**Kick-off: autonomous pallet forklift, 2,000 kg**

Our dealers are losing night-shift and single-aisle jobs because they have no driverless truck to offer. The customers are mid-sized warehouses that move goods between floor places, conveyors and low racks. We need an autonomous pallet forklift that works in their existing halls.

**Work**
- It carries 2,000 kg at a 500 mm load centre and lifts it to 3,000 mm.
- Pallets measure up to 1,200 mm each way. Many have bottom boards all round, so only the forks can enter.
- Dealers stock 100 × 40 × 1,070 mm forks to ISO 2328 class 2A, and these must fit.
- A full laden lift takes at most 35 s.
- Travel is at least 1.3 m/s empty and 1.2 m/s laden, on dry indoor concrete with ramps up to 4 %.
- It works six hours between charges and docks by itself at 24 V stations.

**Room**
- Length with forks is at most 3.3 m and width at most 1.3 m.
- Doors are 2.8 m high, and it turns within a 1.95 m radius.
- The goods lifts allow 3.7 t for the empty truck.

**Safety**
ISO 3691-4 applies. After an emergency stop the truck stands within 1.2 m from any speed we permit.

**Business**
We plan 300 trucks a year at a works cost of no more than €32,000. Dealers' fitters service them on site with hand tools and a small crane. Wear parts should come from trade catalogues.

**Making**
We have machining centres, lathes, welding bays, a paint line, saws, press brakes, and laser and flame cutting. Regular suppliers cover castings, forgings, gears, plastics mouldings and formings, extrusions, hydraulics, wiring and electronics.

---

**Where the load's moment goes**

I start with the pallets. Legs under the forks cannot pass the bottom boards. Legs outside a 1,200 mm pallet, each with a wheel some 100 mm wide, need over 1.4 m, and I have 1.3 m. So nothing stands under the load, and the truck balances it with its own mass.

Every millimetre between the front axle and the fork face now costs ballast. If the mast stood ahead of 230 mm wheels, it would move about 270 mm forward. That adds 2,000 × 270 = 540,000 kg mm, or some 540 kg more ballast at its present lever, and the truck would pass 3.7 t. I therefore put the mast between the two load wheels. The fork face comes 200 mm ahead of the axle, and the load acts at 700 mm.

The load's moment is 2,000 × 700 = 1.40 million kg mm. Fourteen steel slabs of about 1.6 t together give 1.61 million. Concrete of that mass would take about 0.67 m³, which a body this short cannot spare beside battery, pump and drive. The slabs are flame-cut S235, 60 or 100 mm thick, because at 300 trucks a year plain plate needs no foundry pattern. Six of them form two piers that also carry the drive plate, clamped to the floor plate by M20 rods.

At the rated load I estimate 2,220 kg on each load wheel and 8.4 kN left on the drive wheel. A 230 × 110 polyurethane wheel then sees 2,220 × 9.81 / (230 × 104) = 0.91 MPa, and the catalogue wheel is rated for 2,400 kg. That leaves only 8 %, without braking or an off-centre load, so the wheel loads must be worked out with both, and a stronger wheel chosen if they pass the rating.

The frame is welded from laser-cut plate: 20 mm S355 for floor, legs and mast cheeks, 10 mm S235 for the body walls. The mast's cheeks bear on the floor plate up to its front edge, 135 mm behind the axle, so the load tips the mast with 19.6 kN × 0.835 m = 16.4 kN m. Four M20 bolts in each cheek hold it to the leg webs. The rearmost carries about 7.1 kN in shear, which clamping friction takes: a class 8.8 bolt with some 120 kN of preload holds 12 kN at a friction of 0.1. A welded mast never has an exact width, so it drops in with 2 mm a side, and shims fill the gap.

**Three metres of lift under a 2.8 m door**

A single-stage mast for this lift would stand over 3.3 m. Three stages would fit but add rails and rollers, and push the load forward. Two stages stand 2,020 mm closed. The inner mast rises 1,475 mm, and two leaf chains double that at the forks, from 50 to 3,000 mm.

The rams therefore lift the load twice over: (2 × 2,200 + 210) × 9.81 = 45.2 kN, about 46 kN with friction. Two 50 mm bores behind the rails need some 117 bar for that. The relief valve opens at 135 bar, or 53 kN. The two rams leave the middle free for chains, cable pulley and height encoder. From strap to yoke a raised ram is 2,440 mm long. Counting only its 40 mm rod, free to tilt at both ends, it buckles at 43 kN, against 26.5 kN at the relief valve. Rams usually get about three times, not 1.6. But the barrel runs on for 850 mm from the strap down to the foot, and resists tilting at the strap with 3 × 206,000 × 329,000 / 850 N mm = 240 kN m per radian, where the rod has 206,000 × 126,000 / 2,440 N mm = 10.6 kN m. That is nearly a clamped end and raises the 43 kN about 1.87 times, to 80 kN. This is three times the load, with the stiffer barrel above the strap not even counted, so one strap for each ram is enough. The yoke merely lies on the rods, so the rams do not guide the mast.

The pump gives 12 l/min laden. Over 3,927 mm² that is 51 mm/s at the rams and 102 mm/s at the forks.

The carriage rollers stand 375 mm apart and take 22 kN each. On the track that means 0.418 × √(22,000 × 206,000 / (29 × 40.3)) ≈ 820 MPa, so I use rolled mast channel with bare, greased tracks and bought roller bearings. Steel pads in the roller stubs guide sideways and are set by screws, which takes up welding spread and wear. Each has a trade bronze thrust washer of 26 × 44 × 1.5 mm glued on, as a pad of solid bronze would be a wear part of our own.

The barrels stand still on the mast's foot, so no hose moves with the lift. The carriage's two cables run over a pulley beside the right chain. A spring-loaded clamp keeps them taut as the chains stretch.

**One wheel that drives, steers and brakes**

Two driven front wheels would need two motors and gearboxes between mast and legs. One steered drive wheel at the rear costs less, and its gearbox, motor and wheel can be bought. The wheelbase is 1,350 mm. At 90° of lock the truck turns about the middle of its load axle, and the bumper's corner sweeps 1,765 mm. At 60° it would sweep 2.11 m and miss the limit, so I take the full 90°, with hard stops at 93°.

- **Traction.** A 4 % ramp laden, with 1.5 % rolling resistance, needs 5,300 × 9.81 × 0.055 × 0.125 = 357 N m. The 4 kW motor gives 18 × 26.25 × 0.95 = 449 N m up to 1.0 m/s, and field weakening carries it to 1.5 m/s.
- **Steering.** The drive wheel is heaviest when the truck is empty, at about 18.6 kN. Turning it on the spot takes roughly 0.7 × 18,600 × 0.025 = 326 N m. The geared servo gives 475 N m through a 92:20 gear pair. A dowel in the slewing bearing, on the line of centres, holds the gears' distance.
- **Brake.** Two spring-applied stages of 16 N m pull 6.7 kN at the tyre. Laden with the forks leading, braking lifts weight off this wheel, and I estimate only 4.1 kN of grip. There the first stage acts alone with 3.4 kN, the second follows 1.5 s later, and speed is held to 0.8 m/s. Brakes in the load wheels would remove this limit, but at the price of two more brakes and their lines. Still, each load wheel must get a spring-applied brake, and its leg the width for one, as the wheel has only 4 mm free a side. The torque must be worked out for 1.2 m/s forks first and for standing within 1.2 m down the ramp, and the drive wheel's grip anew, since harder braking lifts more weight off it.

The motor swivels with the wheel, so its cables rise close to the steering axis and hang in a slack loop between two clamps.

**Eyes, power and covers**

The navigation lidar must see over the closed mast, so it sits on a rear post with its top at 2,495 mm. Two corner scanners and a pressure-sensitive bumper guard the rear. A third scanner looks out under the carriage. A safety controller picks the scanners' fields by speed, steering angle and fork height.

The battery holds 24 V and 200 Ah. At an estimated average of 29 A it lasts 200 / 29 = 6.9 h. Copper contacts in an acetal plate on the left side meet the charging station. The power controllers sit on an aluminium plate against the bulkhead, and their power links are bolted on at the bench.

Only the two red covers get tools. They are vacuum-formed ABS with 2.5° of draft on their flanks; injection moulds of that size would never pay at 300 a year. The console's case and door and the head's band and lid are bent from 2 mm sheet.

**Building and reaching it**

The frame is welded and painted first, then takes wheels, most of the slabs, controllers, drive unit and pump. The mast is built complete on the bench with rams, chains and carriage, lowered between the legs, shimmed and bolted. Bumper, post, battery, console, forks, most of the harnesses and the covers follow.

For service, the rear hood comes off with four screws. A load wheel comes out once its axle is drawn. With the inner mast blocked at the top, a ram leaves inward between the rails, because the mast ties' seats are open on that side.

**Check against the brief**

- 2,000 kg at 500 mm: the lift has the force, 51 kN rated against 46 kN. Stability is to be tested on a tilting platform.
- Lift to 3,000 mm: met. Laden lift: 2,950 / 102 = 29 s of the 35 s allowed, met by calculation.
- Pallets: met. Class 2A forks: the bars are made for their hooks, 407 mm over both, but a plain fork from stock lacks the tip sensor. For the dealers' forks this therefore stays open: the truck needs a tip sensor that clamps onto a plain blade, and their latches must be checked against the upper bar's 9 mm holes. An evenly loaded pallet 1,200 mm deep has its centre at 600 mm, though, where the same moment allows only 1.40 million / 800 = 1,750 kg. The truck therefore weighs each load by its oil pressure as it picks it up, and refuses more than that unless the order gives a centre within 500 mm.
- Length 2,990 mm, width 1,145 mm, height 2,495 mm with the mast lowered, radius 1,765 mm, against 3,300, 1,300, 2,800 and 1,950 mm: met.
- Mass: 3,300 kg against 3,700 kg, met; to be weighed.
- Speed empty: 1.5 m/s against 1.3 m/s, met. Laden: 1.38 m/s with the body leading, but 0.8 m/s with the forks leading, so **missed** in that direction.
- Ramp: torque met; grip to be tested, as one wheel must find 2.9 kN. At that force 1.2 m/s needs 2,860 × 1.2 / 0.95 = 3.6 kW, and a 3 kW motor would give only about 1.0 m/s. With 4 kW the laden speed uphill is met by calculation with the body leading, at about 180 A from the battery. With the forks leading, the 0.8 m/s hold here too, so there it is **missed**.
- Emergency stop: 1.38² × 5,300 / (2 × 6,720) = 0.75 m body first and 0.50 m forks first on the level, plus reaction time; to be tested. Down a 4 % ramp the slope pulls with 2.1 kN, and with rolling resistance left out these become up to 1.1 m and 1.3 m, so with the reaction time the limit counts as **missed** there unless the speed is lowered. Empty, 1.5 m/s takes 1.5² × 3,300 / (2 × 5,425) = 0.68 m down the ramp, plus reaction time.
- Six hours: 6.9 h estimated, to be tested. They take 174 Ah, or 87 % of a new battery, so its usable charge when aged must be settled, and a larger one fitted if that is less. Docking at 24 V: provided, to be tested.
- ISO 3691-4: the scanners, the safety controller and its encoders are ordered to PL d; the whole is to be assessed.
- Dealer service: wheels, bearings, rollers, thrust washers, chains and seals are catalogue parts, but the charging contacts are our own, so for them this is **missed**; the times, and whether hand tools and a small crane are enough, are to be tried. Trade contacts must replace them. They have to match the make of the 24 V stations, and the acetal plate's pockets and screws must then follow their size.
- €32,000: not costed, and open until the bought parts are quoted and the shop hours added up. Cut plate, sawn bar, slab ballast, a bought drive gearbox and motor, and only two formed covers serve it.

The weak spots are the single braked wheel, the highly stressed roller tracks, which depend on grease, and the battery current of a laden lift, about 210 A, during which the truck may only creep. The tracks' life at 820 MPa has yet to be calculated for the channel's S355, which must give way to a harder steel if it falls short. The battery's 400 A for 30 s cover one lift; how soon the next may follow is a question for its maker.

To be done next. The model that follows has neither yet, and both hold up its release:

1. Brake the front axle too.
2. Buy in the charging contacts.

design.py (build123d, millimetres) builds the pieces and their assembly, and ends with product, the parts list, where each made piece names the folder of its shop programs. Its other words: bodies: what moves as one, the first standing still; joins: how the copies of a body hold; joints: a tree, each at 0 in the pose drawn; holds_by: the pair that keeps a setting, or hand, or load; stops: copies that meet at the end of a range; couples: gears, screws, belts and cables; rolls: how it runs on the floor; springs: their two ends; cables: drawn only; order: each copy with the way it comes from, and how far; show: about six seconds of the product at work; along: threaded on before the wire is fixed; carries: the load of its use; yearly: how many are made in a year; spec: the ratings, loads, sizes and flows of such a product; drives: what moves each axis; tools: tool points with their payload; unit: two parts of one bought reducer or screw; harnesses: wires and cables with their ends, holds and runs, cut to length. Part 1 of 6:

FILE: design.py
"""Driverless counterbalanced stacker, 2,000 kg at 500 mm, with the 3,000 mm two-stage mast.

x runs to the truck's right, y toward the forks, z up. The floor under the load axle is the datum of the
truck and of its large plates; mast and carriage pieces are dimensioned with the forks fully lowered.
"""
import math

from build123d import *


# ---- Truck
LENGTH, WIDTH, WHEELBASE = 2990, 1145, 1350
PAYLOAD_KG, LOAD_CENTRE, TRUCK_KG = 2000, 500, 3300
RELIEF_BAR, DESIGN_BAR = 135, 160  # the relief valve opens at some 2,250 kg, and 3,600 would tip the truck
FORK_L, FORK_W, FORK_T, FORK_FACE = 1070, 100, 40, 200
FORK_LOW, FORK_HIGH = 50, 3000
FORK_SPREADS = (320, 470, 620)
FORK_X = (FORK_SPREADS[1] - FORK_W) / 2
TAIL = FORK_FACE + FORK_L - LENGTH
LIFT, RESERVE = (FORK_HIGH - FORK_LOW) / 2, 15  # the top limit switch ends the lift, and the pistons have the reserve to stop in
STROKE = LIFT + RESERVE
RISE = 85  # the inner mast at travel height; the forks stand twice as far up
PITCH = {4: 0.7, 5: 0.8, 6: 1, 8: 1.25, 10: 1.5, 12: 1.75, 16: 2, 20: 2.5, 22: 1.5}
CLEAR = {4: 4.5, 6: 6.6, 8: 9, 10: 11, 12: 13.5, 16: 17.5, 20: 22, 22: 22.5}
M6_WASHER, COPPER_RING, WELD_NUT_HOLE, STEM_L = 1.6, 1.5, 6, 14
G38, G38_PITCH, G38_CORE = 16.66, 1.337, 15.25  # ISO 228 G3/8 oil port

# ---- Frame
HEAVY_PLATE, PLATE, WALL, LUG_T, BELLY = 25, 20, 10, 6, 55
FLOOR = BELLY + PLATE
WEB_X, LEG_X, SIDE_X = 370, 430, 435  # inner faces of leg web, leg plate and side wall
BODY_X = SIDE_X + WALL
LEG_FRONT, LEG_KNEE, LEG_REAR, LEG_TOP, LEG_HEEL = -135, -900, -1360, 205, 260
BODY_FRONT, FRONT_R, FRONT_LEAN, FRONT_TOP = -720, 3300, 13, 970
FRONT_KNEE = LEG_TOP + FRONT_R * math.tan(math.radians(FRONT_LEAN / 2))
BULKHEAD_Y, SHELF_Z, SHELF_T, SHELF_REAR = -1110, 880, 15, -1305
SHELF_TOP = SHELF_Z + SHELF_T
SKIRT_Y, SKIRT_R, SKIRT_TOP = -1605, 185, 275
FENDER_TOP, FENDER_FRONT, FENDER_R, FENDER_T, NOSE_R, WHEEL_PLATE_T = 246, -35, 45, 15, 70, 12
WAY_X, WAY_ZS, LARGE_WAY, SMALL_WAY = 400, (250, 330), 36, 22  # cable and hose ways through the walls
WINDOW, WINDOW_AT, SHELF_WAY_Y = (74, 360, 20), (383, 680), -1190  # and through bulkhead and shelf
PIT_Y, TONGUE_X, TONGUE_Y = -156, 145, 35  # rails and carriage reach down on both sides of the floor plate's tongue

# ---- Load wheels; the chain sheaves share their bearings, spacers and end washers
LOAD_D, LOAD_W, HUB_D, TREAD_R = 230, 110, 188, 3  # 2,220 kg on each at the rated load: 0.91 MPa over diameter and flat tread
SLIP = 0.4  # play for a wheel or sheave to go in between its welded plates; the axle bolt draws it out
AXLE_D, BEARING_D, BEARING_W, SPACER_W, WASHER_T = 35, 80, 21, 4, 5  # bearing 6307
AXLE_Z, AXLE_EYE, AXLE_HEAD = LOAD_D / 2, AXLE_D, 46
AXLE_FLAT, KEEPER_Y = -20.5, -29  # the keeper screw's head stands at a flat on the axle's head
WHEEL_X = WEB_X + PLATE + SPACER_W
FENDER_W = LOAD_W + 2 * SPACER_W + SLIP
WHEEL_PLATE_X = WEB_X + PLATE + FENDER_W
AXLE_L = WHEEL_PLATE_X + WHEEL_PLATE_T - WEB_X

# ---- Ballast and battery
SLAB_T, SLAB_W, SLAB_L, SLAB_Y, SLABS = 100, 730, 282, -965, 6
SLAB_RODS, ROD_HOLE = [(-320, 0), (320, 0)], 22
LOW_SLAB, LOW_SLAB_Y, LOW_SLAB_BOLTS = (480, 300), -555, [(-180, -60), (180, -60)]  # narrow enough for a wrench on the cheek bolts
FRONT_SLAB_T, FRONT_SLAB_H, FRONT_SLAB_Y = 60, 520, -818
PIER_X, PIER_Y, PIER_W, PIER_L, PIERS = 320, -1277, 210, 304, 3
PIER_RODS, PIER_TAIL = [(75, 105), (75, -105)], -276  # the piers reach into the skirt's corners, behind the drive wheel
TRAY_Z = FLOOR + SLABS * SLAB_T
BATTERY = (500, 260, 260)
BATTERY_SCREWS = [(x, y) for x in (-268, 268) for y in (-105, 105)]

# ---- Drive and steering, about the steering axis
DRIVE_D, DRIVE_W, DRIVE_RIM = 250, 100, 196
DRIVE_Z = DRIVE_D / 2
DECK_Z, DECK_T = FLOOR + PIERS * SLAB_T, HEAVY_PLATE
DECK_TOP = DECK_Z + DECK_T
SLEW_BORE, SLEW_RACE, SLEW_D, SLEW_H, SLEW_STEP = 160, 232, 300, 35, 5
INNER_PCD, OUTER_PCD, WHEEL_PCD, BRAKE_PCD = 200, 272, 84, 132
DOWEL_D, DOWEL_L = 10, 40  # one dowel on the steering gears' line of centres, reamed in one jig with the gearmotor's pilot, holds their distance
MODULE, RING_TEETH, PINION_TEETH, GEAR_W, PINION_W, BACKLASH = 3, 92, 20, 30, 34, 0.15
GEAR_Z = DECK_Z - SLEW_H - SLEW_STEP - GEAR_W
PINION_X, PINION_Z, PINION_BORE, KEY = -MODULE * (RING_TEETH + PINION_TEETH) / 2, GEAR_Z - 2, 22, 6
KEYWAY = PINION_BORE / 2 + 2.8  # DIN 6885 keyway for a 6 x 6 key
ANGLE_TEETH, ANGLE_Z, ANGLE_PILOT = 24, GEAR_Z + 9, 22  # the steering angle encoder's measuring gear, eight teeth past the pinion
ANGLE_R, ANGLE_TURN = MODULE * (RING_TEETH + ANGLE_TEETH) / 2, 180 + 8 * 360 / RING_TEETH
HELICAL_RATIO, BEVEL_RATIO, LAY_X, HELICAL_Z = 3.5, 7.5, 90, 264
MOTOR_Z, MOTOR_D, MOTOR_H, BRAKE_D, BRAKE_H = DECK_Z - SLEW_STEP, 176, 250, 150, 55
STEER, STEER_STOP, STOP_R, STOP_D, LUG_W = 90, 93, 190, 24, 24
STOP_ANGLE = STEER_STOP + math.degrees(math.asin((STOP_D + LUG_W) / 2 / STOP_R))
PILOT_D, PUMP_AT, CABLE_POST_AT, MOTOR_STRAP_Y, STAND_T = 50, (274, -25), (-345, 0), 24, 6
# The gearmotor's nose reaches through the drive plate, and holds the lower of its two needle bearings 30 x 40 x 20 near the pinion
PILOT_L, JOURNAL_D, NEEDLE_D, NEEDLE_W, NEEDLE_ZS = DECK_T - 2, 30, 40, 20, (-21, 28)
TANK_W, TANK_L, TANK_TOP = 200, 250, 250  # 11.4 litres inside, filled with 9.8; the cylinders take 5.9 and leave the oil 94 deep
OUTLET, GAUGE_AT, PUMP_STUD_Z = (58, TANK_TOP + 20), (-57, 57), TANK_TOP + 165
# DIN 3015 block clamps: bore, length, height and screw spacing
CABLE_CLAMP, HOSE_CLAMP, CLAMP_W = (26, 59, 42, 40), (15, 42, 33, 26), 30
STRAP_H, CABLE_POST_H, CLAMP_DROP, HOSE_CLAMP_AT, HOSE_TURN = 130, 400, 18, (190, 100), -25

# ---- Mast
MAST_TOP, MAST_Y, FOOT_TOP = 2020, -90, FLOOR + PLATE
RAIL_D, RAIL_W, RAIL_T, RAIL_GAP = 121, 58, 20, 5
RAIL_FRONT, RAIL_BACK = MAST_Y + RAIL_D / 2, MAST_Y - RAIL_D / 2
SHIM = 2  # the welded mast drops between the legs with this play a side, and shims are picked to fill it
CHEEK_X = WEB_X - SHIM
OUTER_X = CHEEK_X - PLATE  # backs of the outer channel, the inner channel and the carriage plate
INNER_X = OUTER_X - RAIL_W - RAIL_GAP
CARRIAGE_X = INNER_X - RAIL_W - RAIL_GAP
RAIL_TOE = OUTER_X - RAIL_W + 3  # foot and ties are welded to the outer rail from here outward
FREE_LIFT = 125
INNER_FOOT, INNER_TOP = 35, MAST_TOP - FREE_LIFT / 2
CHEEK_FRONT, CHEEK_BACK, CHEEK_TOP, BACK_PLATE_TOP, BACK_PLATE_T = -95, -305, 985, 755, 15
CHEEK_BOLTS, RIB_W, RIB_Z, RIB_TOP = [(y, 140) for y in (-360, -455, -550, -645)], 36, 235, 570
# The ties' seats are open: with the inner mast blocked at its top limit, a cylinder goes inward and out between the rails, under the cross ties.
TIE_T, TIE_FRONT, TIE_BACK, TIE_SEAT_R, UPPER_TIE_Z = HEAVY_PLATE, -198, -281, 36, 1623
CROWN_H, CROWN_BACK, CHEEK_NECK = 75, -283, -272
CROSS_W, CROSS_H, CROSS_T, CROSS_ZS = 520, 90, 12, (455, 1070)
YOKE_Z, YOKE_T, HANGER_T = 1895, 50, 12
# The yoke only lies on the rods. They find their own place in its eyes, and are kept there by a sleeve and a washer over a spot face
YOKE_EYE, YOKE_SPOT, YOKE_LAND, YOKE_WASHER = 28, 50, 46, (13, 37, 3)
YOKE_SLEEVE = (14, 22, YOKE_LAND + 0.5)
# Each rod guard is also the gusset that leads a chain's pull from the upper tie into rail and crown; its toe runs out past the anchor.
ROD_GUARD_T, ROD_GUARD_BACK, ROD_GUARD_X, ROD_GUARD_TOE, ROD_GUARD_LAP = 12, -275, 215, 140, 25
ROD_WINDOW, GUARD_PAD, GUARD_PAD_AT = (255, -228, 1875), (70, 8, 85), (-275, 1659)
GREASE_HOLE, GREASE_HOLE_AT = 14, (32, 265)  # in the outer rails' webs, beside the pads' track
GRAB_LINE, GRAB_R, GRAB_D = [(0, 0), (50, 0), (50, 650), (0, 650)], 28, 16
ROLLER_D, ROLLER_BORE, ROLLER_W, STUB_D, STUB_COLLAR, STUB_SEAT = 80.6, 40, 32, 40, 4, 19  # rollers come in grades, and are picked for 0.4 of play
MAST_ROLLER_ZS, CARRIAGE_ROLLER_ZS = (75, 500), (60, 435)  # 19 and 22 kN on a roller at the rated load, some 800 MPa on its track
# Each thrust pad slides in its stub, and is set against the bare, greased web by a screw from behind, which a second screw locks.
# It goes 2.8 either way, for the weldments' widths and for wear
PAD_D, PAD_T, PAD_PLAY, PAD_BORE, PAD_STEM, PAD_SCREW, GREASE_POCKET = 46, 4, 0.15, 25, 20, (16, 16), 10
PAD_WASHER = (26, 44, 1.5)  # the trade washer that runs on the web, glued on round a spigot half as high
PAD_SEAT = PAD_T - PAD_WASHER[2]
PAD_Z = RAIL_W - RAIL_T + RAIL_GAP - PAD_PLAY - PAD_T
STUB_LAND, HEEL_Y = 38, RAIL_BACK + 3
OVERRUN, TOP_STOP = 8, (20, 20, 60)  # the carriage's way past the full stroke, and the blocks that end it
TOP_STOP_Z = CARRIAGE_ROLLER_ZS[0] + STUB_LAND + STROKE + OVERRUN
CYL_X, CYL_Y, CYL_D, CYL_BORE, ROD_D = 290, -215, 60, 50, 40
BASE_H, BASE_SPIGOT, PISTON_H, GLAND_NOSE, GLAND_H, COLLAR_D, COLLAR_H, GLAND_PCD = 50, 10, 108, 40, 28, 86, 25, 73
ROD_SOCKET, GLAND_SCREWS = 68, 8  # the piston's skirt is a stop tube: it keeps guide ring and guide band 98 apart at the full stroke
# The gland's closed grooves as radius, lower flank and width: ISO 6195 A wiper, grease, ISO 5597 rod seal, guide band
GLAND_GROOVES = {"wiper": (24, 21, 5), "grease": (21.5, 14.5, 4), "seal": (25, 4, 8), "band": (21.5, -35, 25)}
ROD_Z = FOOT_TOP + BASE_H + BASE_SPIGOT + PISTON_H - ROD_SOCKET
BARREL_Z, BARREL_TOP, PORT_H = FOOT_TOP + BASE_H, ROD_Z + ROD_SOCKET + STROKE + GLAND_NOSE, 32
PORT_FACE, PORT_SPOT, OIL_WAY, OIL_MAIN, HOSE_BORE = 26, 25, 9, 11, 7.5
VENT_Z = BARREL_TOP - GLAND_NOSE - 3
SADDLE_Z, SADDLE_BOLTS, SADDLE_W, SADDLE_BORE = 945, (-40, 40), 100, CYL_D + 0.6
SHEAVE_X, SHEAVE_Y, SHEAVE_Z, SHEAVE_D, TREAD_D = 170, -170, 1805, 156, 124
SHEAVE_W = 2 * BEARING_W + SPACER_W
PIN_L = SHEAVE_W + 2 * (SPACER_W + HANGER_T) + SLIP
CHAIN_PITCH, CHAIN_H, CHAIN_W = 19.05, 18, 26  # leaf chain BL634
CHAIN_R = (TREAD_D + CHAIN_H) / 2
ANCHOR_H, ANCHOR_THREAD, LUG_Z, END_LINKS = 87, 47, 150, 2  # each anchor can take up 32 of chain wear
TEE, ELBOW_H, ELBOW_L = (70, 50, 60), 55, 32  # the manifold stands in line with both cylinders' ports
LIMIT_AT, BADGE_AT, HUB_SEAT = (-10, -240), (-195, 780), 22
FLAG_W, FLAG_T, FLAG_H, FLAG_GAP, LIMIT_H = 40, 12, 35, 4, 16  # the top limit switch sees the flag, and not the cross ties behind it
FLAG_TOP = UPPER_TIE_Z - LIMIT_H / 2 - LIFT
DRAW_WIRE, DRUM, NOZZLE, WIRE_LUG_Z = (-100, 10), (46, 100), 120, 250  # the height encoder stands on the tongue and measures the carriage
MAST_WAY = (DRAW_WIRE[0], FOOT_TOP + 34)  # its cable and the front scanner's pass the back plate here
# The carriage's cables run beside the right chain, over a pulley on its sheave's pin, between two clamps; a keeper holds them in the groove.
PULLEY_D, PULLEY_W, PULLEY_GROOVE, PULLEY_HUB = 168, 22, 13, 26
MAST_CLAMP = (10, 37, 27, 20)  # DIN 3015; it squeezes both cables by a tenth, and so holds the tensioner's pull
PULLEY_X = SHEAVE_X - PIN_L / 2 - 5 - PULLEY_HUB / 2
CABLE_KEEPER, CABLE_KEEPER_GAP = (25, 4), 2
CABLE_BAR, CABLE_BAR_H, LUG_BAR, CABLE_LUG = (40, 6), 85, (30, 6), (25, 15)
# The carriage's clamp slides on two shoulder screws. Springs pull the cables taut with 18 to 38 N, and give way to the chains' stretch and wear
SLIDER, SLIDER_Z, SLIDER_RANGE, SLIDER_HOLE = (60, 30, 40), 175, [-5, 40], 10.5
SLIDER_Y = SHEAVE_Y + CHAIN_R + (MAST_CLAMP[2] + SLIDER[1]) / 2
SHOULDER_D, SHOULDER_L, SHOULDER_THREAD, SHOULDER_PITCH = 10, 120, 13, 40  # ISO 7379, M8
SPRING_WIRE, SPRING_D, SPRING_COILS, SPRING_FREE = 1, 13, 20, 110
SPRING_L = SHOULDER_L - SLIDER[2] + SLIDER_RANGE[0]

# ---- Carriage: ISO 2328 class 2A, 407 over the bars, 16 lip, 20 degree hook faces
CARRIAGE_W, BAR_SPAN, BAR_H, BAR_T, LIP, HOOK_ANGLE = 750, 407, 100, 30, 16, 20
BAR_SECTION = [(0, 0), (-LIP, 0), (-BAR_T, (LIP - BAR_T) / math.tan(math.radians(HOOK_ANGLE))), (-BAR_T, -BAR_H), (0, -BAR_H)]
BAR_Y, BAR_Z = FORK_FACE - FORK_T, FORK_LOW - FORK_T + 76
BAR_BACK, BAR_TOP, BAR_BOLTS = BAR_Y - BAR_T, BAR_Z + BAR_SPAN, (-48, -82)
BAR_FREE, BAR_LEDGE, BAR_STIFFENER, BAR_STIFFENER_Z = LIP + 4, 25, (60, 12), BAR_TOP - 52
HOOK_TOP, LATCH_HOLE = BAR_TOP - FORK_LOW + 32, 9
REST_TOP, REST_LOW, REST_Y, REST_W, REST_R, SLAT, SLAT_PITCH = FORK_LOW + 900, 600, 175, 40, 30, (8, 30), 125
BOW_Z = REST_LOW + 20  # the backrest's bow is butt-welded to its sides here
SENSOR_PLATE_T, CAMERA_AT, CAMERA_SUPPLY_X, LOAD_EYE_AT, JUNCTION_AT = 6, (0, 225), -28, (0, 300), (72, 335)
HOOK_BACK, TIP_T, TIP_EYE = -FORK_T - 45, 20, (24, 40, 12)  # the tip sensor lies sunk in the blade's end

# ---- Covers
SKIN, SEAM_Y, CREST, LID_SLOPE, HOOD_SLOPE, DRAFT, EDGE_R = 3.15, -1270, 1088, 6, 2, 2.5, 40
COVER_X, LID_HEM, HOOD_HEM = SIDE_X - 1, 965, SKIRT_TOP + 2
HOOD_Y, HOOD_CROWN, HOOD_CORNER, HOOD_KNEE, HOOD_LEAN, HOOD_SWEEP = -1610, 2500, 175, 730, 15, 2200
DIP, DIP_FLOOR, DIP_RIM, DIP_R = 32, 160, 260, 140  # the hollow between the shoulders of the top
RECESS, RECESS_W, RECESS_Z, RECESS_SLOPE, RECESS_R = 22, 280, 490, 35, 15  # it runs on down the back as a sunk panel
HOOD_SCREW_X, HOOD_SCREW_Z = 140, 365
RAIL_X, LID_RAIL_W, LID_RAIL_Y, STAY_T, COVER_HOLE, STOP_HOLE = 340, 70, -1262, 6, 7, 50
LID_SCREWS, LID_STOP, STAY_SCREW = (150, 370), 62, -45  # along the top, from the seam
CHARGE_AT, CHARGE, CONTACT, CONTACT_ZS, CONTACT_SINK = (-965, 438), (155, 210, 15), (116, 30, 8), (-43, 43), 6
CONTACT_SCREWS, CONTACT_PLAY, CONTACT_R, CHARGE_SINK, BLANK_PLUGS = (-35, 35), 0.6, 6, (13, 8), [(-920, 575), (-1010, 575)]
STUD_L, STUD_HOLE = 25, 16  # each contact's own terminal

# ---- Bumper and scanners
BUMPER_FRONT, BUMPER_R, BUMPER_Z, BUMPER_TUBE, BUMPER_WALL, STRIP_T = -865, 200, 48, 40, 3, 32.5
BRACKET_Z, BRACKET_T, BRACKET_SCREWS = BUMPER_Z + BUMPER_TUBE / 2, 6, [(-16, 32), (16, 32)]
BRACKET_LEG_Y, BRACKET_SKIRT_Y, BRACKET_X = -897, -1391, 185
GUARD_Z, GUARD_T, SCANNER_R, SCANNER_ANGLE, SCANNER_LEAD = 185, 5, 257, 40, 32
FRONT_SCANNER_Y, FRONT_SCANNER_Z = 70, 125  # it hangs head down and scans between the lowered blades and the carriage's lower bar
BUMPER_WAY, BUMPER_WAY_Z, BUMPER_SOCKET = 14, 78, (WIDTH / 2 - STRIP_T, -1478)  # the strip's lead, under the scanner's plane

# ---- Post, head and console
POST_BACK, POST_W, POST_D, POST_WALL, POST_FOOT_T, POST_KNEE = SEAM_Y, 180, 100, 6, 12, 1515
POST_Y, LID_NOTCH = POST_BACK + POST_D / 2, (POST_W + 6, POST_D + 3, 10)
POST_BOLTS = [(x, y) for x in (-115, 115) for y in (-45, 45)]
CAP_T, NECK_T, NECK_FOOT, NECK_TOP = 5, 3, (176, 92), (140, 66)
HEAD_Z, HEAD_FLOOR_T, HEAD_H, HEAD_W, HEAD_R = 2342, 4, 100, 370, 22
HEAD_Y, HEAD_BACK, HEAD_KNEE, HEAD_NOSE, NOSE_H = -1238, -112, 52, 193, 44
NECK_H = HEAD_Z - POST_KNEE - CAP_T
HEAD_DECK = HEAD_Z + HEAD_FLOOR_T
HEAD_PILLARS = [(x, y) for x in (-95, 95) for y in (-88, 34)]
LIDAR_LIFT, STATUS_AT = 40, (33, 50)
HEAD_CAMERA_Y, CAMERA_TILT = -84, 40  # it looks back over the console at the floor behind the bumper
LAMP_X, LAMP_DROP, LAMP_TILT, LAMP_D, LAMP_HOLE_X = 152, 40, 35, 50, 120
SHEET, BEND_R = 2, 2
CONSOLE_W, CONSOLE_H, CONSOLE_Z, CASE_D, DOOR_D, DOOR_GAP, PANEL_T = 610, 368, 1336, 124, 42, 4, 6
DOOR_Y = POST_BACK - CASE_D - DOOR_GAP - DOOR_D
CONSOLE_BOLTS = [(x, z) for x in (-55, 55) for z in (-145, 145)]
CONSOLE_WAYS, WAY_D = [(0, -75), (0, 75)], 50
SCREEN_AT, SOUNDER_AT, KEY_AT, RESET_AT, STOP_AT = (0, 56), (-175, 22), (-117, -129), (-39, -129), (95, -129)
BUTTONS = [(x, -70) for x in (-117, -39, 39, 117)]
LATCHES, KEEPER, KEEPER_SINK, CAM_T, SEAL_H = [(262, -125), (262, 125)], (15, 3), 7, 4, 6
LATCH_GRIP = DOOR_D + DOOR_GAP + KEEPER_SINK + KEEPER[1]
HINGE_ZS, LEAF_T, HINGE_PIN, DOOR_OPEN = (-145, 145), 4, (0, 5.5), 120
AERIAL_AT, CORD_AT, HOLSTER_AT, HOLSTER_W, HOLSTER_T, PENDANT_OUT, CORD_SLOT = (250, 80), (150, 95), (-70, 70), 80, 3, 42, 12
BOARD_AT, BOARD, BOARD_LIFT = (-190, 0), (110, 90, 1.6), 15

# ---- Interface board: the place of each plug's first pin, and its nets
INPUTS, OUTPUTS = ("START", "PAUSE", "MANUAL", "CHARGE", "RESET"), ("LINE_L", "LINE_R", "STATUS_L", "STATUS_R", "SOUNDER")
SUPPLY, CAN, KEY_LOOP = ("+24V", "GND"), ("CANH", "CANL"), ("KEY_A", "KEY_B")
BOARD_PLUGS = {"J1": ((24, -33), ["VIN", "GND", *CAN, "STOP_A2", "STOP_A3", "STOP_B2", "STOP_B3", *KEY_LOOP]),
               "J2": ((37, 5), [*SUPPLY, *CAN, *SUPPLY, *SUPPLY]),
               "J3": ((20, 36), [*(net for lamp in OUTPUTS[:4] for net in ("+24V", lamp)), None, None, None, None]),
               "J4": ((-36, -33), [*(net for button in INPUTS for net in (button, "GND")), *KEY_LOOP, "+24V", "SOUNDER", *SUPPLY, "STOP_A2", "STOP_A3", "STOP_B2", "STOP_B3"]),
               "J5": ((6, -33), [*SUPPLY, *CAN])}

# ---- Electrical units: middle on their plate, and width, height and depth
RACK_T, RACK_Z = 12, 645
TRUNK_Z, TRUNK_XS, SADDLE_EAR = RACK_Z + 50, (-328, -150, -40, 122, 322), 14  # the main harness lies across the plate on screwed saddles
RACK_Y = BULKHEAD_Y - WALL - RACK_T
RACK_BOLTS = [(x, z) for x in (-325, 325) for z in (-20, 110)]
RACK = {"Traction controller": ((-225, -130), (160, 150, 60)), "Pump controller": ((225, -130), (160, 150, 60)),
        "Bus bar block": ((0, -150), (130, 100, 60)), "Safety controller": ((-245, 182), (140, 70, 70)),
        "DC converter": ((-105, 182), (56, 70, 70)), "Steering controller": ((55, 182), (90, 70, 70)),
        "Main contactor": ((168, 182), (56, 70, 60)), "Fuse block": ((275, 182), (80, 40, 60))}
PANEL = {"Navigation computer": ((190, -108), (150, 90, 60)), "Network switch": ((205, 10), (70, 80, 60)),
         "Radio": ((175, 115), (70, 56, 30))}
UNITS = RACK | PANEL

X, Y, Z = Vector(1, 0, 0), Vector(0, 1, 0), Vector(0, 0, 1)
SIDES = (-1, 1)  # left, right
ADD, CUT, KEEP = Mode.ADD, Mode.SUBTRACT, Mode.INTERSECT

# ---- Sockets and terminals of the bought units: kind, mouth, the way out, and a terminal's stud
CONTROLLER_PORTS = {"signal": ("Deutsch 8", (35, 81, 20), Y), "aux": ("Deutsch 6", (-40, 81, 20), Y),
                    **{phase: ("ring M8", (x, 50, 68), Y, Z) for phase, x in zip("UVW", (-45, 0, 45))}}
BUTTON_PORT = {"plug": ("JST XH 2", (0, 0, -36), -Z)}
PORTS = {
    "Traction controller": CONTROLLER_PORTS | {"B+": ("ring M8", (0, 0, 68), X, Z), "B-": ("ring M8", (0, -45, 68), X, Z)},
    "Pump controller": CONTROLLER_PORTS | {"B+": ("ring M8", (0, 0, 68), -X, Z), "B-": ("ring M8", (0, -45, 68), -X, Z)},
    "Bus bar block": {"+traction": ("ring M8", (-45, 20, 68), -X, Z), "+pump": ("ring M8", (45, 20, 68), X, Z),
                      "-traction": ("ring M8", (-45, -25, 68), -X, Z), "-pump": ("ring M8", (45, -25, 68), X, Z),
                      "+in": ("ring M8", (-16, 20, 68), Y, Z), "-in": ("ring M8", (16, -25, 68), Y, Z),
                      "steering": ("XT90", (-20, 56, 20), Y)},
    "Safety controller": {"in": ("Micro-Fit 2x11", (-30, -41, 20), -Y), "out": ("Micro-Fit 2x9", (40, -41, 20), -Y),
                          "scanners": ("Micro-Fit 2x12", (-30, -41, 52), -Y), "speed": ("Micro-Fit 2x3", (40, -41, 52), -Y)},
    "DC converter": {"plug": ("Mini-Fit 2x6", (0, -41, 20), -Y), "feed": ("Mega-Fit 2x2", (0, -41, 52), -Y)},
    "Steering controller": {"supply": ("XT90", (-22, -41, 20), -Y), "signal": ("Micro-Fit 2x4", (22, -41, 20), -Y),
                            "motor": ("Powerpole 3", (-10, -41, 52), -Y), "encoder": ("Micro-Fit 2x2", (22, -41, 52), -Y)},
    "Main contactor": {"in": ("ring M8", (14, 0, 68), X, Z), "out": ("ring M8", (-14, 0, 68), -Y, Z), "coil": ("Superseal 4", (0, -41, 20), -Y)},
    "Fuse block": {"in": ("ring M8", (26, 0, 68), X, Z), "out": ("ring M8", (-10, 0, 68), -X, Z)},
    "Battery": {"main": ("SB175", (256, 30, 110), X), "charge": ("SB175", (-256, 55, 130), -X),
                "aux": ("DTP 4", (-256, -60, 90), -X), "can": ("Deutsch 2", (-256, -60, 135), -X)},
    "Traction stator": {phase: ("ring M8", (x, -112, 215), Z, -Y) for phase, x in zip("UVW", (-30, 0, 30))},
    "Traction brake": {"lead": ("lead", (40, -40, BRAKE_H), Z)},
    "Traction encoder": {"lead": ("lead", (-22, 0, 24), Z), "safe lead": ("lead", (22, 0, 24), Z)},
    "Angle encoder": {"plug": ("M12 5", (0, 0, DECK_T + 12), Z)},
    "Steering gearmotor": {"lead": ("lead", (0, 0, 260), Z)},
    "Pump unit": {**{phase: ("ring M8", (x, 84, PUMP_STUD_Z), -Z, Y) for phase, x in zip("UVW", (-30, 0, 30))},
                  "valve": ("Deutsch 2", (-95, 20, TANK_TOP + 56), Z), "oil": ("fitting", (OUTLET[0], 95, OUTLET[1]), Y),
                  "pressure": ("M12 4", (*GAUGE_AT, TANK_TOP + 96), Z)},
    "Safety scanner": {"plug": ("M8 8", (-31, 0, SCANNER_LEAD), -X)},
    "Bumper strip": {"plug": ("M8 4", (BUMPER_SOCKET[0] - 6, BUMPER_SOCKET[1], BUMPER_WAY_Z - BUMPER_Z), -X)},
    "Mast hub": {"supply": ("M12 4", (-20, -61, 14), -Y), "net": ("M12 8", (20, -61, 14), -Y),
                 "limit": ("M12 4", (-35, 61, 14), Y), "eyes": ("M12 5", (0, 61, 14), Y), "camera": ("M12 8", (35, 61, 14), Y)},
    "Height encoder": {"plug": ("M12 5", (0, 4 - DRUM[1], 30), -Y)},
    "Top limit switch": {"plug": ("M8 4", (-22, 23, 8), -X)},
    "Pallet camera": {"plug": ("M12 8", (0, 0, -6), -Z), "supply": ("M8 4", (CAMERA_SUPPLY_X, 0, -6), -Z)},
    "Load sensor": {"plug": ("M8 4", (0, 0, -6), -Z)},
    "Fork": {"plug": ("M8 4", (0, HOOK_BACK - 6, HOOK_TOP - 20), -Y)},
    "Junction box": {"trunk": ("M12 5", (0, -46, 17), -Y), **{name: ("M8 4", (0, y, 34), Z) for name, y in (("left", 30), ("right", 10), ("load", -10), ("camera", -30))}},
    "Navigation computer": {"net": ("RJ45", (-81, 0, 18), -X), "screen": ("RJ45", (-81, 0, 44), -X), "supply": ("Micro-Fit 2x2", (-55, 30, 66), Z)},
    "Network switch": {**{name: ("RJ45", (-41, y, z), -X) for name, y, z in (("computer", -28, 14), ("radio", 28, 14), ("mast", -26, 44), ("lidar", 0, 44), ("camera", 26, 44))},
                       "supply": ("Micro-Fit 2x1", (0, 0, 66), Z)},
    "Radio": {"net": ("RJ45", (-41, 10, 14), -X), "supply": ("Micro-Fit 2x1", (-10, -14, 36), Z), "aerial": ("SMA", (20, 0, 36), Z)},
    "Aerial": {"lead": ("lead", (0, 0, -STEM_L), -Z)},
    "Screen": {"net": ("RJ45", (-90, 20, -20), -X), "supply": ("Micro-Fit 2x1", (-90, -30, -20), -X)},
    "Push button": BUTTON_PORT, "Key switch": BUTTON_PORT, "Reset button": BUTTON_PORT, "Sounder": BUTTON_PORT, "Status lamp": BUTTON_PORT,
    "Stop button": {"plug": ("JST XH 4", (0, 0, -36), -Z)},
    "Navigation lidar": {"plug": ("M12 8", (-46, -22, 25), -X)},
    "Obstacle camera": {"plug": ("M12 8", (46, 10, 15), X)},
    "Pendant": {"lead": ("lead", (0, 0, -128), -Z)},
    "Line lamp": {"plug": ("M8 4", (0, 0, -23), -Z)},
    "Burst valve": {"oil": ("fitting", (0, 0, 40), Z)}, "Hose adapter": {"oil": ("fitting", (0, 0, 26), Z)},
    "Hose elbow": {"oil": ("fitting", (0, -ELBOW_L, ELBOW_H), -Y)},
}

# ---- Turned pieces: half sections as (radius, height), from the lower end round the outside and back down the bore
SEAT_R = BEARING_D / 2 - 0.015  # N7 for the outer ring of a 6307
HUB_PROFILE = [(41, 0), (HUB_D / 2 - 1, 0), (HUB_D / 2, 1), (HUB_D / 2, LOAD_W - 1), (HUB_D / 2 - 1, LOAD_W), (41, LOAD_W),
               (SEAT_R, LOAD_W - 1), (SEAT_R, LOAD_W - BEARING_W), (36, LOAD_W - BEARING_W), (36, BEARING_W), (SEAT_R, BEARING_W), (SEAT_R, 1)]
SHEAVE_PROFILE = [(41, 0), (SHEAVE_D / 2 - 1, 0), (SHEAVE_D / 2, 1), (SHEAVE_D / 2, 9), (TREAD_D / 2, 9), (TREAD_D / 2, SHEAVE_W - 9),
                  (SHEAVE_D / 2, SHEAVE_W - 9), (SHEAVE_D / 2, SHEAVE_W - 1), (SHEAVE_D / 2 - 1, SHEAVE_W), (41, SHEAVE_W),
                  (SEAT_R, SHEAVE_W - 1), (SEAT_R, SHEAVE_W - BEARING_W), (36, SHEAVE_W - BEARING_W), (36, BEARING_W), (SEAT_R, BEARING_W), (SEAT_R, 1)]
AXLE_R = AXLE_D / 2 - 0.015
AXLE_PROFILE, PIN_PROFILE = ([(0, -5), (AXLE_HEAD / 2 - 1, -5), (AXLE_HEAD / 2, -4), (AXLE_HEAD / 2, 0), (AXLE_R, 0), (AXLE_R, end - 1), (AXLE_R - 1, end), (0, end)]
                             for end in (AXLE_L - 0.5, PIN_L - 0.5))
SPACER_PROFILE, SLEEVE_PROFILE = ([(17.7, 0), (23, 0), (23, end), (17.7, end)] for end in (SPACER_W, LOAD_W - 2 * BEARING_W))
STUB_END, ROLLER_SEAT = STUB_COLLAR + ROLLER_W, ROLLER_BORE / 2 + 0.01  # m6: the roller is pressed on
STUB_FIT = STUB_D / 2 - 0.02
STUB_PROFILE = [(0, -STUB_SEAT), (STUB_FIT - 4, -STUB_SEAT), (STUB_FIT, 4 - STUB_SEAT), (STUB_FIT, 0), (25, 0), (25, STUB_COLLAR),
                (ROLLER_SEAT, STUB_COLLAR), (ROLLER_SEAT, STUB_END - 1), (ROLLER_SEAT - 1, STUB_END), (0, STUB_END)]
PAD_FIT, PAD_SOCKET = PAD_BORE / 2 - 0.05, PAD_STEM + 1
PAD_PROFILE = [(0, -PAD_STEM), (PAD_FIT - 1, -PAD_STEM), (PAD_FIT, 1 - PAD_STEM), (PAD_FIT, 0), (PAD_D / 2, 0), (PAD_D / 2, PAD_SEAT),
               (PAD_WASHER[0] / 2 - 0.05, PAD_SEAT), (PAD_WASHER[0] / 2 - 0.05, PAD_SEAT + 0.75), (0, PAD_SEAT + 0.75)]
BASE_PROFILE = [(0, 0), (29, 0), (CYL_D / 2, 1), (CYL_D / 2, BASE_H - 4), (26.5, BASE_H), (24.9, BASE_H), (24.9, BASE_H + BASE_SPIGOT - 1),
                (23.9, BASE_H + BASE_SPIGOT), (0, BASE_H + BASE_SPIGOT)]
BARREL_L, ROD_L, MOUTH_R, MOUTH_L = BARREL_TOP - BARREL_Z, YOKE_Z - ROD_Z, 26, GLAND_NOSE + 8
BARREL_MOUTH = [(MOUTH_R + 0.5, 0), (MOUTH_R, -0.5), (MOUTH_R, -MOUTH_L), (CYL_BORE / 2, -MOUTH_L - 0.6)]
COLLAR_PROFILE = [(30.15, 0), (COLLAR_D / 2 - 1, 0), (COLLAR_D / 2, 1), (COLLAR_D / 2, COLLAR_H), (30.15, COLLAR_H)]
LAND_R, WIPER_LIP_R = ROD_D / 2 + 0.25, 22.75  # the rod runs in the band, clear of the iron
GLAND_PROFILE = [(LAND_R + 0.5, -GLAND_NOSE), (MOUTH_R - 1, -GLAND_NOSE), (MOUTH_R - 0.05, 1 - GLAND_NOSE), (MOUTH_R - 0.05, 0), (COLLAR_D / 2, 0),
                 (COLLAR_D / 2, GLAND_H - 1), (COLLAR_D / 2 - 1, GLAND_H), (WIPER_LIP_R, GLAND_H),
                 *(corner for name, (r, z, w) in GLAND_GROOVES.items() for corner in ((WIPER_LIP_R if name == "wiper" else LAND_R, z + w), (r, z + w), (r, z), (LAND_R, z))),
                 (LAND_R, 0.5 - GLAND_NOSE)]
SEAL_Z, SEAL_W, GUIDE_Z, GUIDE_W, SOCKET_R = 7, 8, 22, 10, ROD_D / 2 + 0.02  # the socket centres the piston on its rod
PISTON_PROFILE = [(10, 0), (23.8, 0), (24.8, 1), (24.8, SEAL_Z), (20, SEAL_Z), (20, SEAL_Z + SEAL_W), (24.8, SEAL_Z + SEAL_W),
                  (24.8, GUIDE_Z), (23.45, GUIDE_Z), (23.45, GUIDE_Z + GUIDE_W), (24.8, GUIDE_Z + GUIDE_W), (24.8, PISTON_H - 0.5),
                  (24.3, PISTON_H), (SOCKET_R + 0.5, PISTON_H), (SOCKET_R, PISTON_H - 0.5), (SOCKET_R, PISTON_H - ROD_SOCKET),
                  (6.75, PISTON_H - ROD_SOCKET), (6.75, 20), (10, 20)]
RING_R, PINION_R = (MODULE * (teeth + 2) / 2 for teeth in (RING_TEETH, PINION_TEETH))
RING_PROFILE = [(81, 0), (RING_R, 0), (RING_R, GEAR_W), (81, GEAR_W), (SLEW_BORE / 2, GEAR_W - 1), (SLEW_BORE / 2, 1)]
PINION_PROFILE = [(11.5, 0), (PINION_R, 0), (PINION_R, PINION_W), (11.5, PINION_W), (PINION_BORE / 2, PINION_W - 0.5), (PINION_BORE / 2, 0.5)]
STOP_PROFILE = [(0, -92), (STOP_D / 2 - 1, -92), (STOP_D / 2, -91), (STOP_D / 2, -0.5), (STOP_D / 2 - 0.5, 0), (0, 0)]


# ======== Sketches and features that the pieces share

def tan(degrees):
    return math.tan(math.radians(degrees))


def polar(r, degrees):
    return r * math.cos(math.radians(degrees)), r * math.sin(math.radians(degrees))


def bolt_circle(d, count, start=0):
    return [polar(d / 2, start + 360 * k / count) for k in range(count)]


def four(w, h, at=(0, 0)):
    return [(at[0] + a * w / 2, at[1] + b * h / 2) for a in SIDES for b in SIDES]


def two(w, h, at=(0, 0)):
    return [(at[0] + a * w / 2, at[1] + a * h / 2) for a in SIDES]


def outline(*corners):
    """A sketch through corners (u, v), or (u, v, radius) where they are rounded."""
    points, turns = [Vector(*c[:2]) for c in corners], []
    for k, (corner, here) in enumerate(zip(corners, points)):
        back, on_ = (points[k - 1] - here).normalized(), (points[(k + 1) % len(points)] - here).normalized()
        r, half = sum(corner[2:]), math.radians(back.get_angle(on_) / 2)
        crest = here + (back + on_).normalized() * (r / math.sin(half) - r) if r else None
        turns.append((here + back * r / math.tan(half), crest, here + on_ * r / math.tan(half)))
    with BuildSketch(mode=Mode.PRIVATE) as sketch:
        with BuildLine():
            for (start, crest, finish), following in zip(turns, turns[1:] + turns[:1]):
                if crest is not None:
                    ThreePointArc(start, crest, finish)
                if (following[0] - finish).length > 1e-4:
                    Line(finish, following[0])
        make_face()
    return sketch.sketch


def folded(line, t, r):
    """The section of a sheet t thick that lies to the left of a line and is bent with the inner radius r."""
    points = [Vector(*p) for p in line]
    ways = [(b - a).normalized() for a, b in zip(points, points[1:])]
    near, far = [], []
    for here, before, after in zip(points, ways[:1] + ways, ways + ways[-1:]):
        there = here + Z.cross(before + after) * t / (1 + before.dot(after))
        turn = before.cross(after).Z
        radii = (0, 0) if abs(turn) < 1e-9 else (r + t, r) if turn > 0 else (r, r + t)
        near.append((here.X, here.Y, radii[0]))
        far.append((there.X, there.Y, radii[1]))
    return outline(*near, *far[::-1])


def span(u0, u1, v0, v1, r=0):
    return outline((u0, v0, r), (u1, v0, r), (u1, v1, r), (u0, v1, r))


def rect(w, h, r=0, at=(0, 0)):
    return span(at[0] - w / 2, at[0] + w / 2, at[1] - h / 2, at[1] + h / 2, r)


def symmetric(*corners):
    """An outline from the corners of its right half."""
    return outline(*corners, *[(-c[0], *c[1:]) for c in corners[::-1]])


def pad(sketch, axis, start, finish, mode=ADD):
    """Extrudes a sketch along x (sketched in y, z), y (in x, z) or z (in x, y)."""
    plane, way = {"x": (Plane.YZ, X), "y": (Plane.XZ, Y), "z": (Plane.XY, Z)}[axis]
    extrude(sketch.moved(Location(way * start) * plane.location), amount=finish - start, dir=way, mode=mode)


def boss(d, axis, start, finish, spots=((0, 0),), mode=ADD):
    with BuildSketch(mode=Mode.PRIVATE) as circles:
        with Locations(*spots):
            Circle(d / 2)
    pad(circles.sketch, axis, start, finish, mode)


def holes(d, axis, start, finish, spots=((0, 0),)):
    boss(d, axis, start, finish, spots, CUT)


def blind_threads(d, axis, mouth, bottom, spots=((0, 0),)):
    """Tapped holes, drilled three pitches deeper than their thread."""
    holes(d, axis, mouth, bottom, spots)
    holes(round(d - PITCH[d] + 0.01, 1), axis, bottom, bottom + math.copysign(3 * PITCH[d], bottom - mouth), spots)


def slanted_holes(d, depth, places):
    with Locations(*places):
        Cylinder(d / 2, 2 * depth, mode=CUT)


def turned(profile, mode=ADD):
    revolve(outline(*profile).moved(Plane.XZ.location), Axis.Z, mode=mode)


def ring(bore, d, start, finish, mode=ADD):
    turned([(bore / 2, start), (d / 2, start), (d / 2, finish), (bore / 2, finish)], mode)


def hexagon(flats):
    return outline(*bolt_circle(flats * 2 / math.sqrt(3), 6))


def gear_outline(teeth):
    """Involute teeth of 20 degrees, the first on +x."""
    pitch_r = MODULE * teeth / 2
    base, root, tip = polar(pitch_r, 20)[0], pitch_r - 1.25 * MODULE, pitch_r + MODULE
    involute = lambda r: math.tan(math.acos(base / r)) - math.acos(base / r)
    half = lambda r: math.degrees((math.pi * MODULE / 2 - BACKLASH) / 2 / pitch_r + involute(pitch_r) - involute(max(r, base)))
    radii = [max(base, root) + (tip - max(base, root)) * k / 5 for k in range(6)]
    with BuildLine(mode=Mode.PRIVATE) as tooth:
        for s in SIDES:
            Spline(*[polar(r, s * half(r)) for r in radii])
            if root < base:
                Line(polar(root, s * half(root)), polar(base, s * half(root)))
        CenterArc((0, 0), tip, -half(tip), 2 * half(tip))
        CenterArc((0, 0), root, half(root), 360 / teeth - 2 * half(root))
    return Face(Wire([edge.rotate(Axis.Z, 360 * k / teeth) for k in range(teeth) for edge in tooth.edges()]))


def on(point, normal, across=None):
    """The place whose z is the normal of a face at that point."""
    normal = Vector(normal).normalized()
    across = Vector(across) if across is not None else Y if abs(normal.X) > 0.9 else X
    return Plane(Vector(point), across - normal * across.dot(normal), normal).location


def sockets(piece):
    """The connector shells and terminal studs of a bought unit."""
    shells = {"SB175": (58, 29), "Deutsch": (28, 20), "DTP": (25, 26), "RJ45": (17, 16), "XT90": (25, 14), "Powerpole": (28, 12), "Superseal": (30, 17),
              "Micro-Fit 2x12": (41, 11), "Micro-Fit 2x11": (38, 11), "Micro-Fit 2x9": (32, 11), "Micro-Fit 2x4": (17, 11), "Micro-Fit": (14, 11),
              "Mini-Fit": (30, 14), "Mega-Fit": (18, 18)}
    barrels = {"M12": 12, "M8": 8, "SMA": 6.4}
    sunk = (Align.CENTER, Align.CENTER, Align.MAX)
    for kind, mouth, out, *stud in PORTS[piece].values():
        shell = next((size for name, size in shells.items() if kind.startswith(name)), None)
        with Locations(on(mouth, stud[0] if stud else out)):
            if stud:
                Cylinder(10, 9, align=sunk)
                Cylinder(4, 24)
            elif shell:
                Box(*shell, 7, align=sunk)
                Box(shell[0] - 3, shell[1] - 3, 3, align=sunk, mode=CUT)
            elif d := barrels.get(kind.split()[0]):
                Cylinder(d / 2, 7, align=sunk)
                Cylinder(d / 2 - 1.2, 3, align=sunk, mode=CUT)


def unit_screws(name, at=(0, 0)):
    w, h, _ = UNITS[name][1]
    return two(0, h + 16, at) if name in PANEL else four(w + 16, h - 24, at) if h > 120 else two(w + 16, 0, at)


def front_y(z):
    """The leaning upper part of the body's front."""
    return BODY_FRONT - (z - FRONT_KNEE) * tan(FRONT_LEAN)


def front_place(x, z):
    """A place on the curved part of the body's front."""
    out = Vector(0, math.sqrt(FRONT_R ** 2 - (z - LEG_TOP) ** 2), z - LEG_TOP)
    return on(Vector(x, BODY_FRONT - FRONT_R, LEG_TOP) + out, out)


def corner_out(s, angle=SCANNER_ANGLE):
    across, back = polar(1, angle)
    return Vector(s * across, -back, 0)


def corner_point(s, r, z, angle=SCANNER_ANGLE):
    """A point r from the axis of a rear corner of the skirt."""
    return Vector(s * (BODY_X - SKIRT_R), SKIRT_Y + SKIRT_R, z) + corner_out(s, angle) * r


def hood_place(s, depth):
    """A screw's place on the hood's back, depth under its outer face."""
    out = Vector(s * HOOD_SCREW_X, -math.sqrt(HOOD_CROWN ** 2 - HOOD_SCREW_X ** 2), 0).normalized()
    return on(Vector(0, HOOD_Y + HOOD_CROWN, HOOD_SCREW_Z) + out * (HOOD_CROWN - depth), out)


LID_TOP = Pos(0, SEAM_Y, CREST) * Rot(-LID_SLOPE, 0, 0)
HOOD_TOP = Pos(0, SEAM_Y, CREST) * Rot(HOOD_SLOPE, 0, 0)
SKIRT_WAYS = [*(on(corner_point(s, SKIRT_R, GUARD_Z - SCANNER_LEAD), corner_out(s)) for s in SIDES),
              on(corner_point(1, SKIRT_R, BUMPER_WAY_Z, BUMPER_WAY), corner_out(1, BUMPER_WAY))]
REAR_SCANNERS = [on(corner_point(s, SCANNER_R, GUARD_Z), -Z, corner_out(s)) for s in SIDES]
SCANNER_SCREWS, GEARMOTOR_SCREWS, PUMP_SCREWS, BADGE_SCREWS = four(44, 44), four(76, 76), four(150, TANK_L + 24), four(80, 56)
CHARGE_SCREWS, SCREEN_SCREWS, LIDAR_SCREWS, LIDAR_PILLARS = four(130, 184), four(196, 100), four(60, 60), four(104, 76)
BOARD_HOLES, HINGE_SCREWS, HOLSTER_SCREWS = four(BOARD[0] - 14, BOARD[1] - 14), four(28, 22), two(60, 0, (0, 110))
DECK_RODS = [(s * (PIER_X + x), PIER_Y + y) for s in SIDES for x, y in PIER_RODS]
FLOOR_THREADS = [*DECK_RODS, *((x, SLAB_Y) for x, _ in SLAB_RODS), *((x, LOW_SLAB_Y + y) for x, y in LOW_SLAB_BOLTS)]
STOP_POSTS = [polar(STOP_R, s * STOP_ANGLE) for s in SIDES]
DOWEL_AT = (OUTER_PCD / 2, 0)
LID_RAIL_SCREWS = two(48, 0, (0, LID_RAIL_Y - 26))
GLAND_HOLES = bolt_circle(GLAND_PCD, GLAND_SCREWS, 180 / GLAND_SCREWS)
ANGLE_AT, ANGLE_SCREWS, DRUM_SCREWS = polar(ANGLE_R, ANGLE_TURN), bolt_circle(52, 2, ANGLE_TURN + 90), two(66, 60, (0, 10 - DRUM[1] / 2))
HOSE_CLAMP_SCREWS = [(HOSE_CLAMP_AT[0] + u, HOSE_CLAMP_AT[1] + v) for u, v in bolt_circle(HOSE_CLAMP[3], 2, HOSE_TURN + 90)]
HEAD_CAMERA_SCREWS, JUNCTION_SCREWS = two(100, 0, (0, 12)), two(42, 50)

# ======== Frame

def make_floor_plate():
    wing, rear, pit = PIER_X - PIER_W / 2, PIER_Y - PIER_L / 2, OUTER_X + 4
    with BuildPart() as p:
        pad(symmetric((TONGUE_X, TONGUE_Y, 10), (TONGUE_X, PIT_Y, 10), (pit, PIT_Y, 5), (pit, LEG_FRONT), (LEG_X, LEG_FRONT), (LEG_X, rear),
                      (wing, rear, 10), (wing, BULKHEAD_Y - 25, 20)), "z", 0, PLATE)
        holes(20, "z", 0, PLATE, FLOOR_THREADS)
        holes(26, "z", 0, PLATE, two(2 * CYL_X, 0, (0, CYL_Y)))  # the cylinders' base screws come out this way
        holes(6, "z", 0, PLATE, [(DRAW_WIRE[0] + x, DRAW_WIRE[1] + y) for x, y in DRUM_SCREWS])
    return p.part


def make_scanner_hanger():
    back = FRONT_SCANNER_Y - 70  # the scanner is plugged in before it slides home
    with BuildPart() as p:
        pad(folded([(back, FLOOR), (back, FRONT_SCANNER_Z), (FRONT_SCANNER_Y + 34, FRONT_SCANNER_Z)], LUG_T, 8), "x", -40, 40)
        pad(symmetric((12, FLOOR), (12, FRONT_SCANNER_Z - SCANNER_LEAD + 10, 6)), "y", back - LUG_T, back, CUT)
        holes(CLEAR[4], "z", FRONT_SCANNER_Z, FRONT_SCANNER_Z + LUG_T, [(x, FRONT_SCANNER_Y + y) for x, y in SCANNER_SCREWS])
    return p.part


def wheel_nose(t):
    """The round-nosed end that carries one side of a load axle."""
    pad(outline((LEG_FRONT + 1, FLOOR), (-35, AXLE_Z - NOSE_R, 60), (NOSE_R, AXLE_Z - NOSE_R, NOSE_R), (NOSE_R, AXLE_Z + 36, NOSE_R),
                (FENDER_FRONT, FENDER_TOP, 30), (LEG_FRONT + 1, FENDER_TOP, FENDER_R)), "x", 0, t)
    holes(AXLE_EYE, "x", 0, t, [(0, AXLE_Z)])


def make_leg_web():
    with BuildPart() as p:
        pad(span(BULKHEAD_Y, LEG_FRONT + 20, FLOOR, LEG_TOP), "x", 0, PLATE)
        wheel_nose(PLATE)
        holes(20, "x", 0, PLATE, CHEEK_BOLTS)
    return p.part


def make_wheel_plate():
    with BuildPart() as p:
        wheel_nose(WHEEL_PLATE_T)
        holes(10, "x", 0, WHEEL_PLATE_T, [(KEEPER_Y, AXLE_Z)])
    return p.part


def make_leg_plate():
    with BuildPart() as p:
        pad(outline((LEG_FRONT, BELLY), (LEG_FRONT, LEG_TOP), (LEG_KNEE, LEG_TOP, 2000), (LEG_REAR, LEG_HEEL), (LEG_REAR, BELLY)), "x", 0, PLATE)
        holes(8, "x", 0, PLATE, [(BRACKET_LEG_Y + u, BRACKET_Z + v) for u, v in BRACKET_SCREWS])
    return p.part


def make_leg_cap():
    with BuildPart() as p:
        pad(rect(LEG_X - WEB_X - PLATE, WALL), "y", 0, LEG_FRONT - BODY_FRONT)
    return p.part


def make_fender():
    with BuildPart() as p:
        pad(folded([(FENDER_FRONT, FENDER_TOP), (LEG_FRONT, FENDER_TOP), (LEG_FRONT, FLOOR)], FENDER_T, FENDER_R - FENDER_T), "x", 0, FENDER_W)
    return p.part


def make_bulkhead():
    step = LEG_HEEL - 20
    with BuildPart() as p:
        pad(symmetric((LEG_X, FLOOR), (LEG_X, step), (SIDE_X, step + 5), (SIDE_X, SHELF_Z)), "y", -WALL, 0)
        for s in SIDES:
            pad(rect(*WINDOW, (s * WINDOW_AT[0], WINDOW_AT[1])), "y", -WALL, 0, CUT)
        holes(8, "y", -WALL, 0, [(x, RACK_Z + z) for x, z in RACK_BOLTS])
    return p.part


def make_front_wall():
    with BuildPart() as p:
        pad(folded([(BODY_FRONT, FLOOR), (BODY_FRONT, FRONT_KNEE), (front_y(FRONT_TOP), FRONT_TOP)], WALL, FRONT_R - WALL), "x", -SIDE_X, SIDE_X)
        for s in SIDES:
            pad(span(s * (WEB_X - 0.5), s * BODY_X, 0, LEG_TOP + 0.5), "y", BODY_FRONT - 20, BODY_FRONT + 1, CUT)
        slanted_holes(LARGE_WAY, 20, [front_place(WAY_X, z) for z in WAY_ZS])
    return p.part


def side_outline():
    edge, top = -1390, lambda y: CREST - 36 - (y - SEAM_Y) * tan(LID_SLOPE)
    return outline((BODY_FRONT, LEG_TOP), (BODY_FRONT, FRONT_KNEE, FRONT_R), (front_y(1004), 1004, 55), (edge + 28, top(edge + 28), 80),
                   (edge, 760, 3000), (edge, SKIRT_TOP + 6, 40), (edge - 45, SKIRT_TOP + 6), (edge - 45, SKIRT_TOP), (LEG_REAR + 1, SKIRT_TOP),
                   (LEG_REAR + 1, LEG_HEEL + 5), (LEG_REAR, LEG_HEEL), (LEG_KNEE, LEG_TOP, 2000))


def make_right_wall():
    with BuildPart() as p:
        pad(side_outline(), "x", 0, WALL)
    return p.part


def make_left_wall():
    with BuildPart() as p:
        pad(side_outline(), "x", 0, WALL)
        pad(rect(110, 150, 12, CHARGE_AT), "x", 0, WALL, CUT)
        holes(6, "x", 0, WALL, [(CHARGE_AT[0] + u, CHARGE_AT[1] + v) for u, v in CHARGE_SCREWS])
        holes(22, "x", 0, WALL, BLANK_PLUGS)
    return p.part
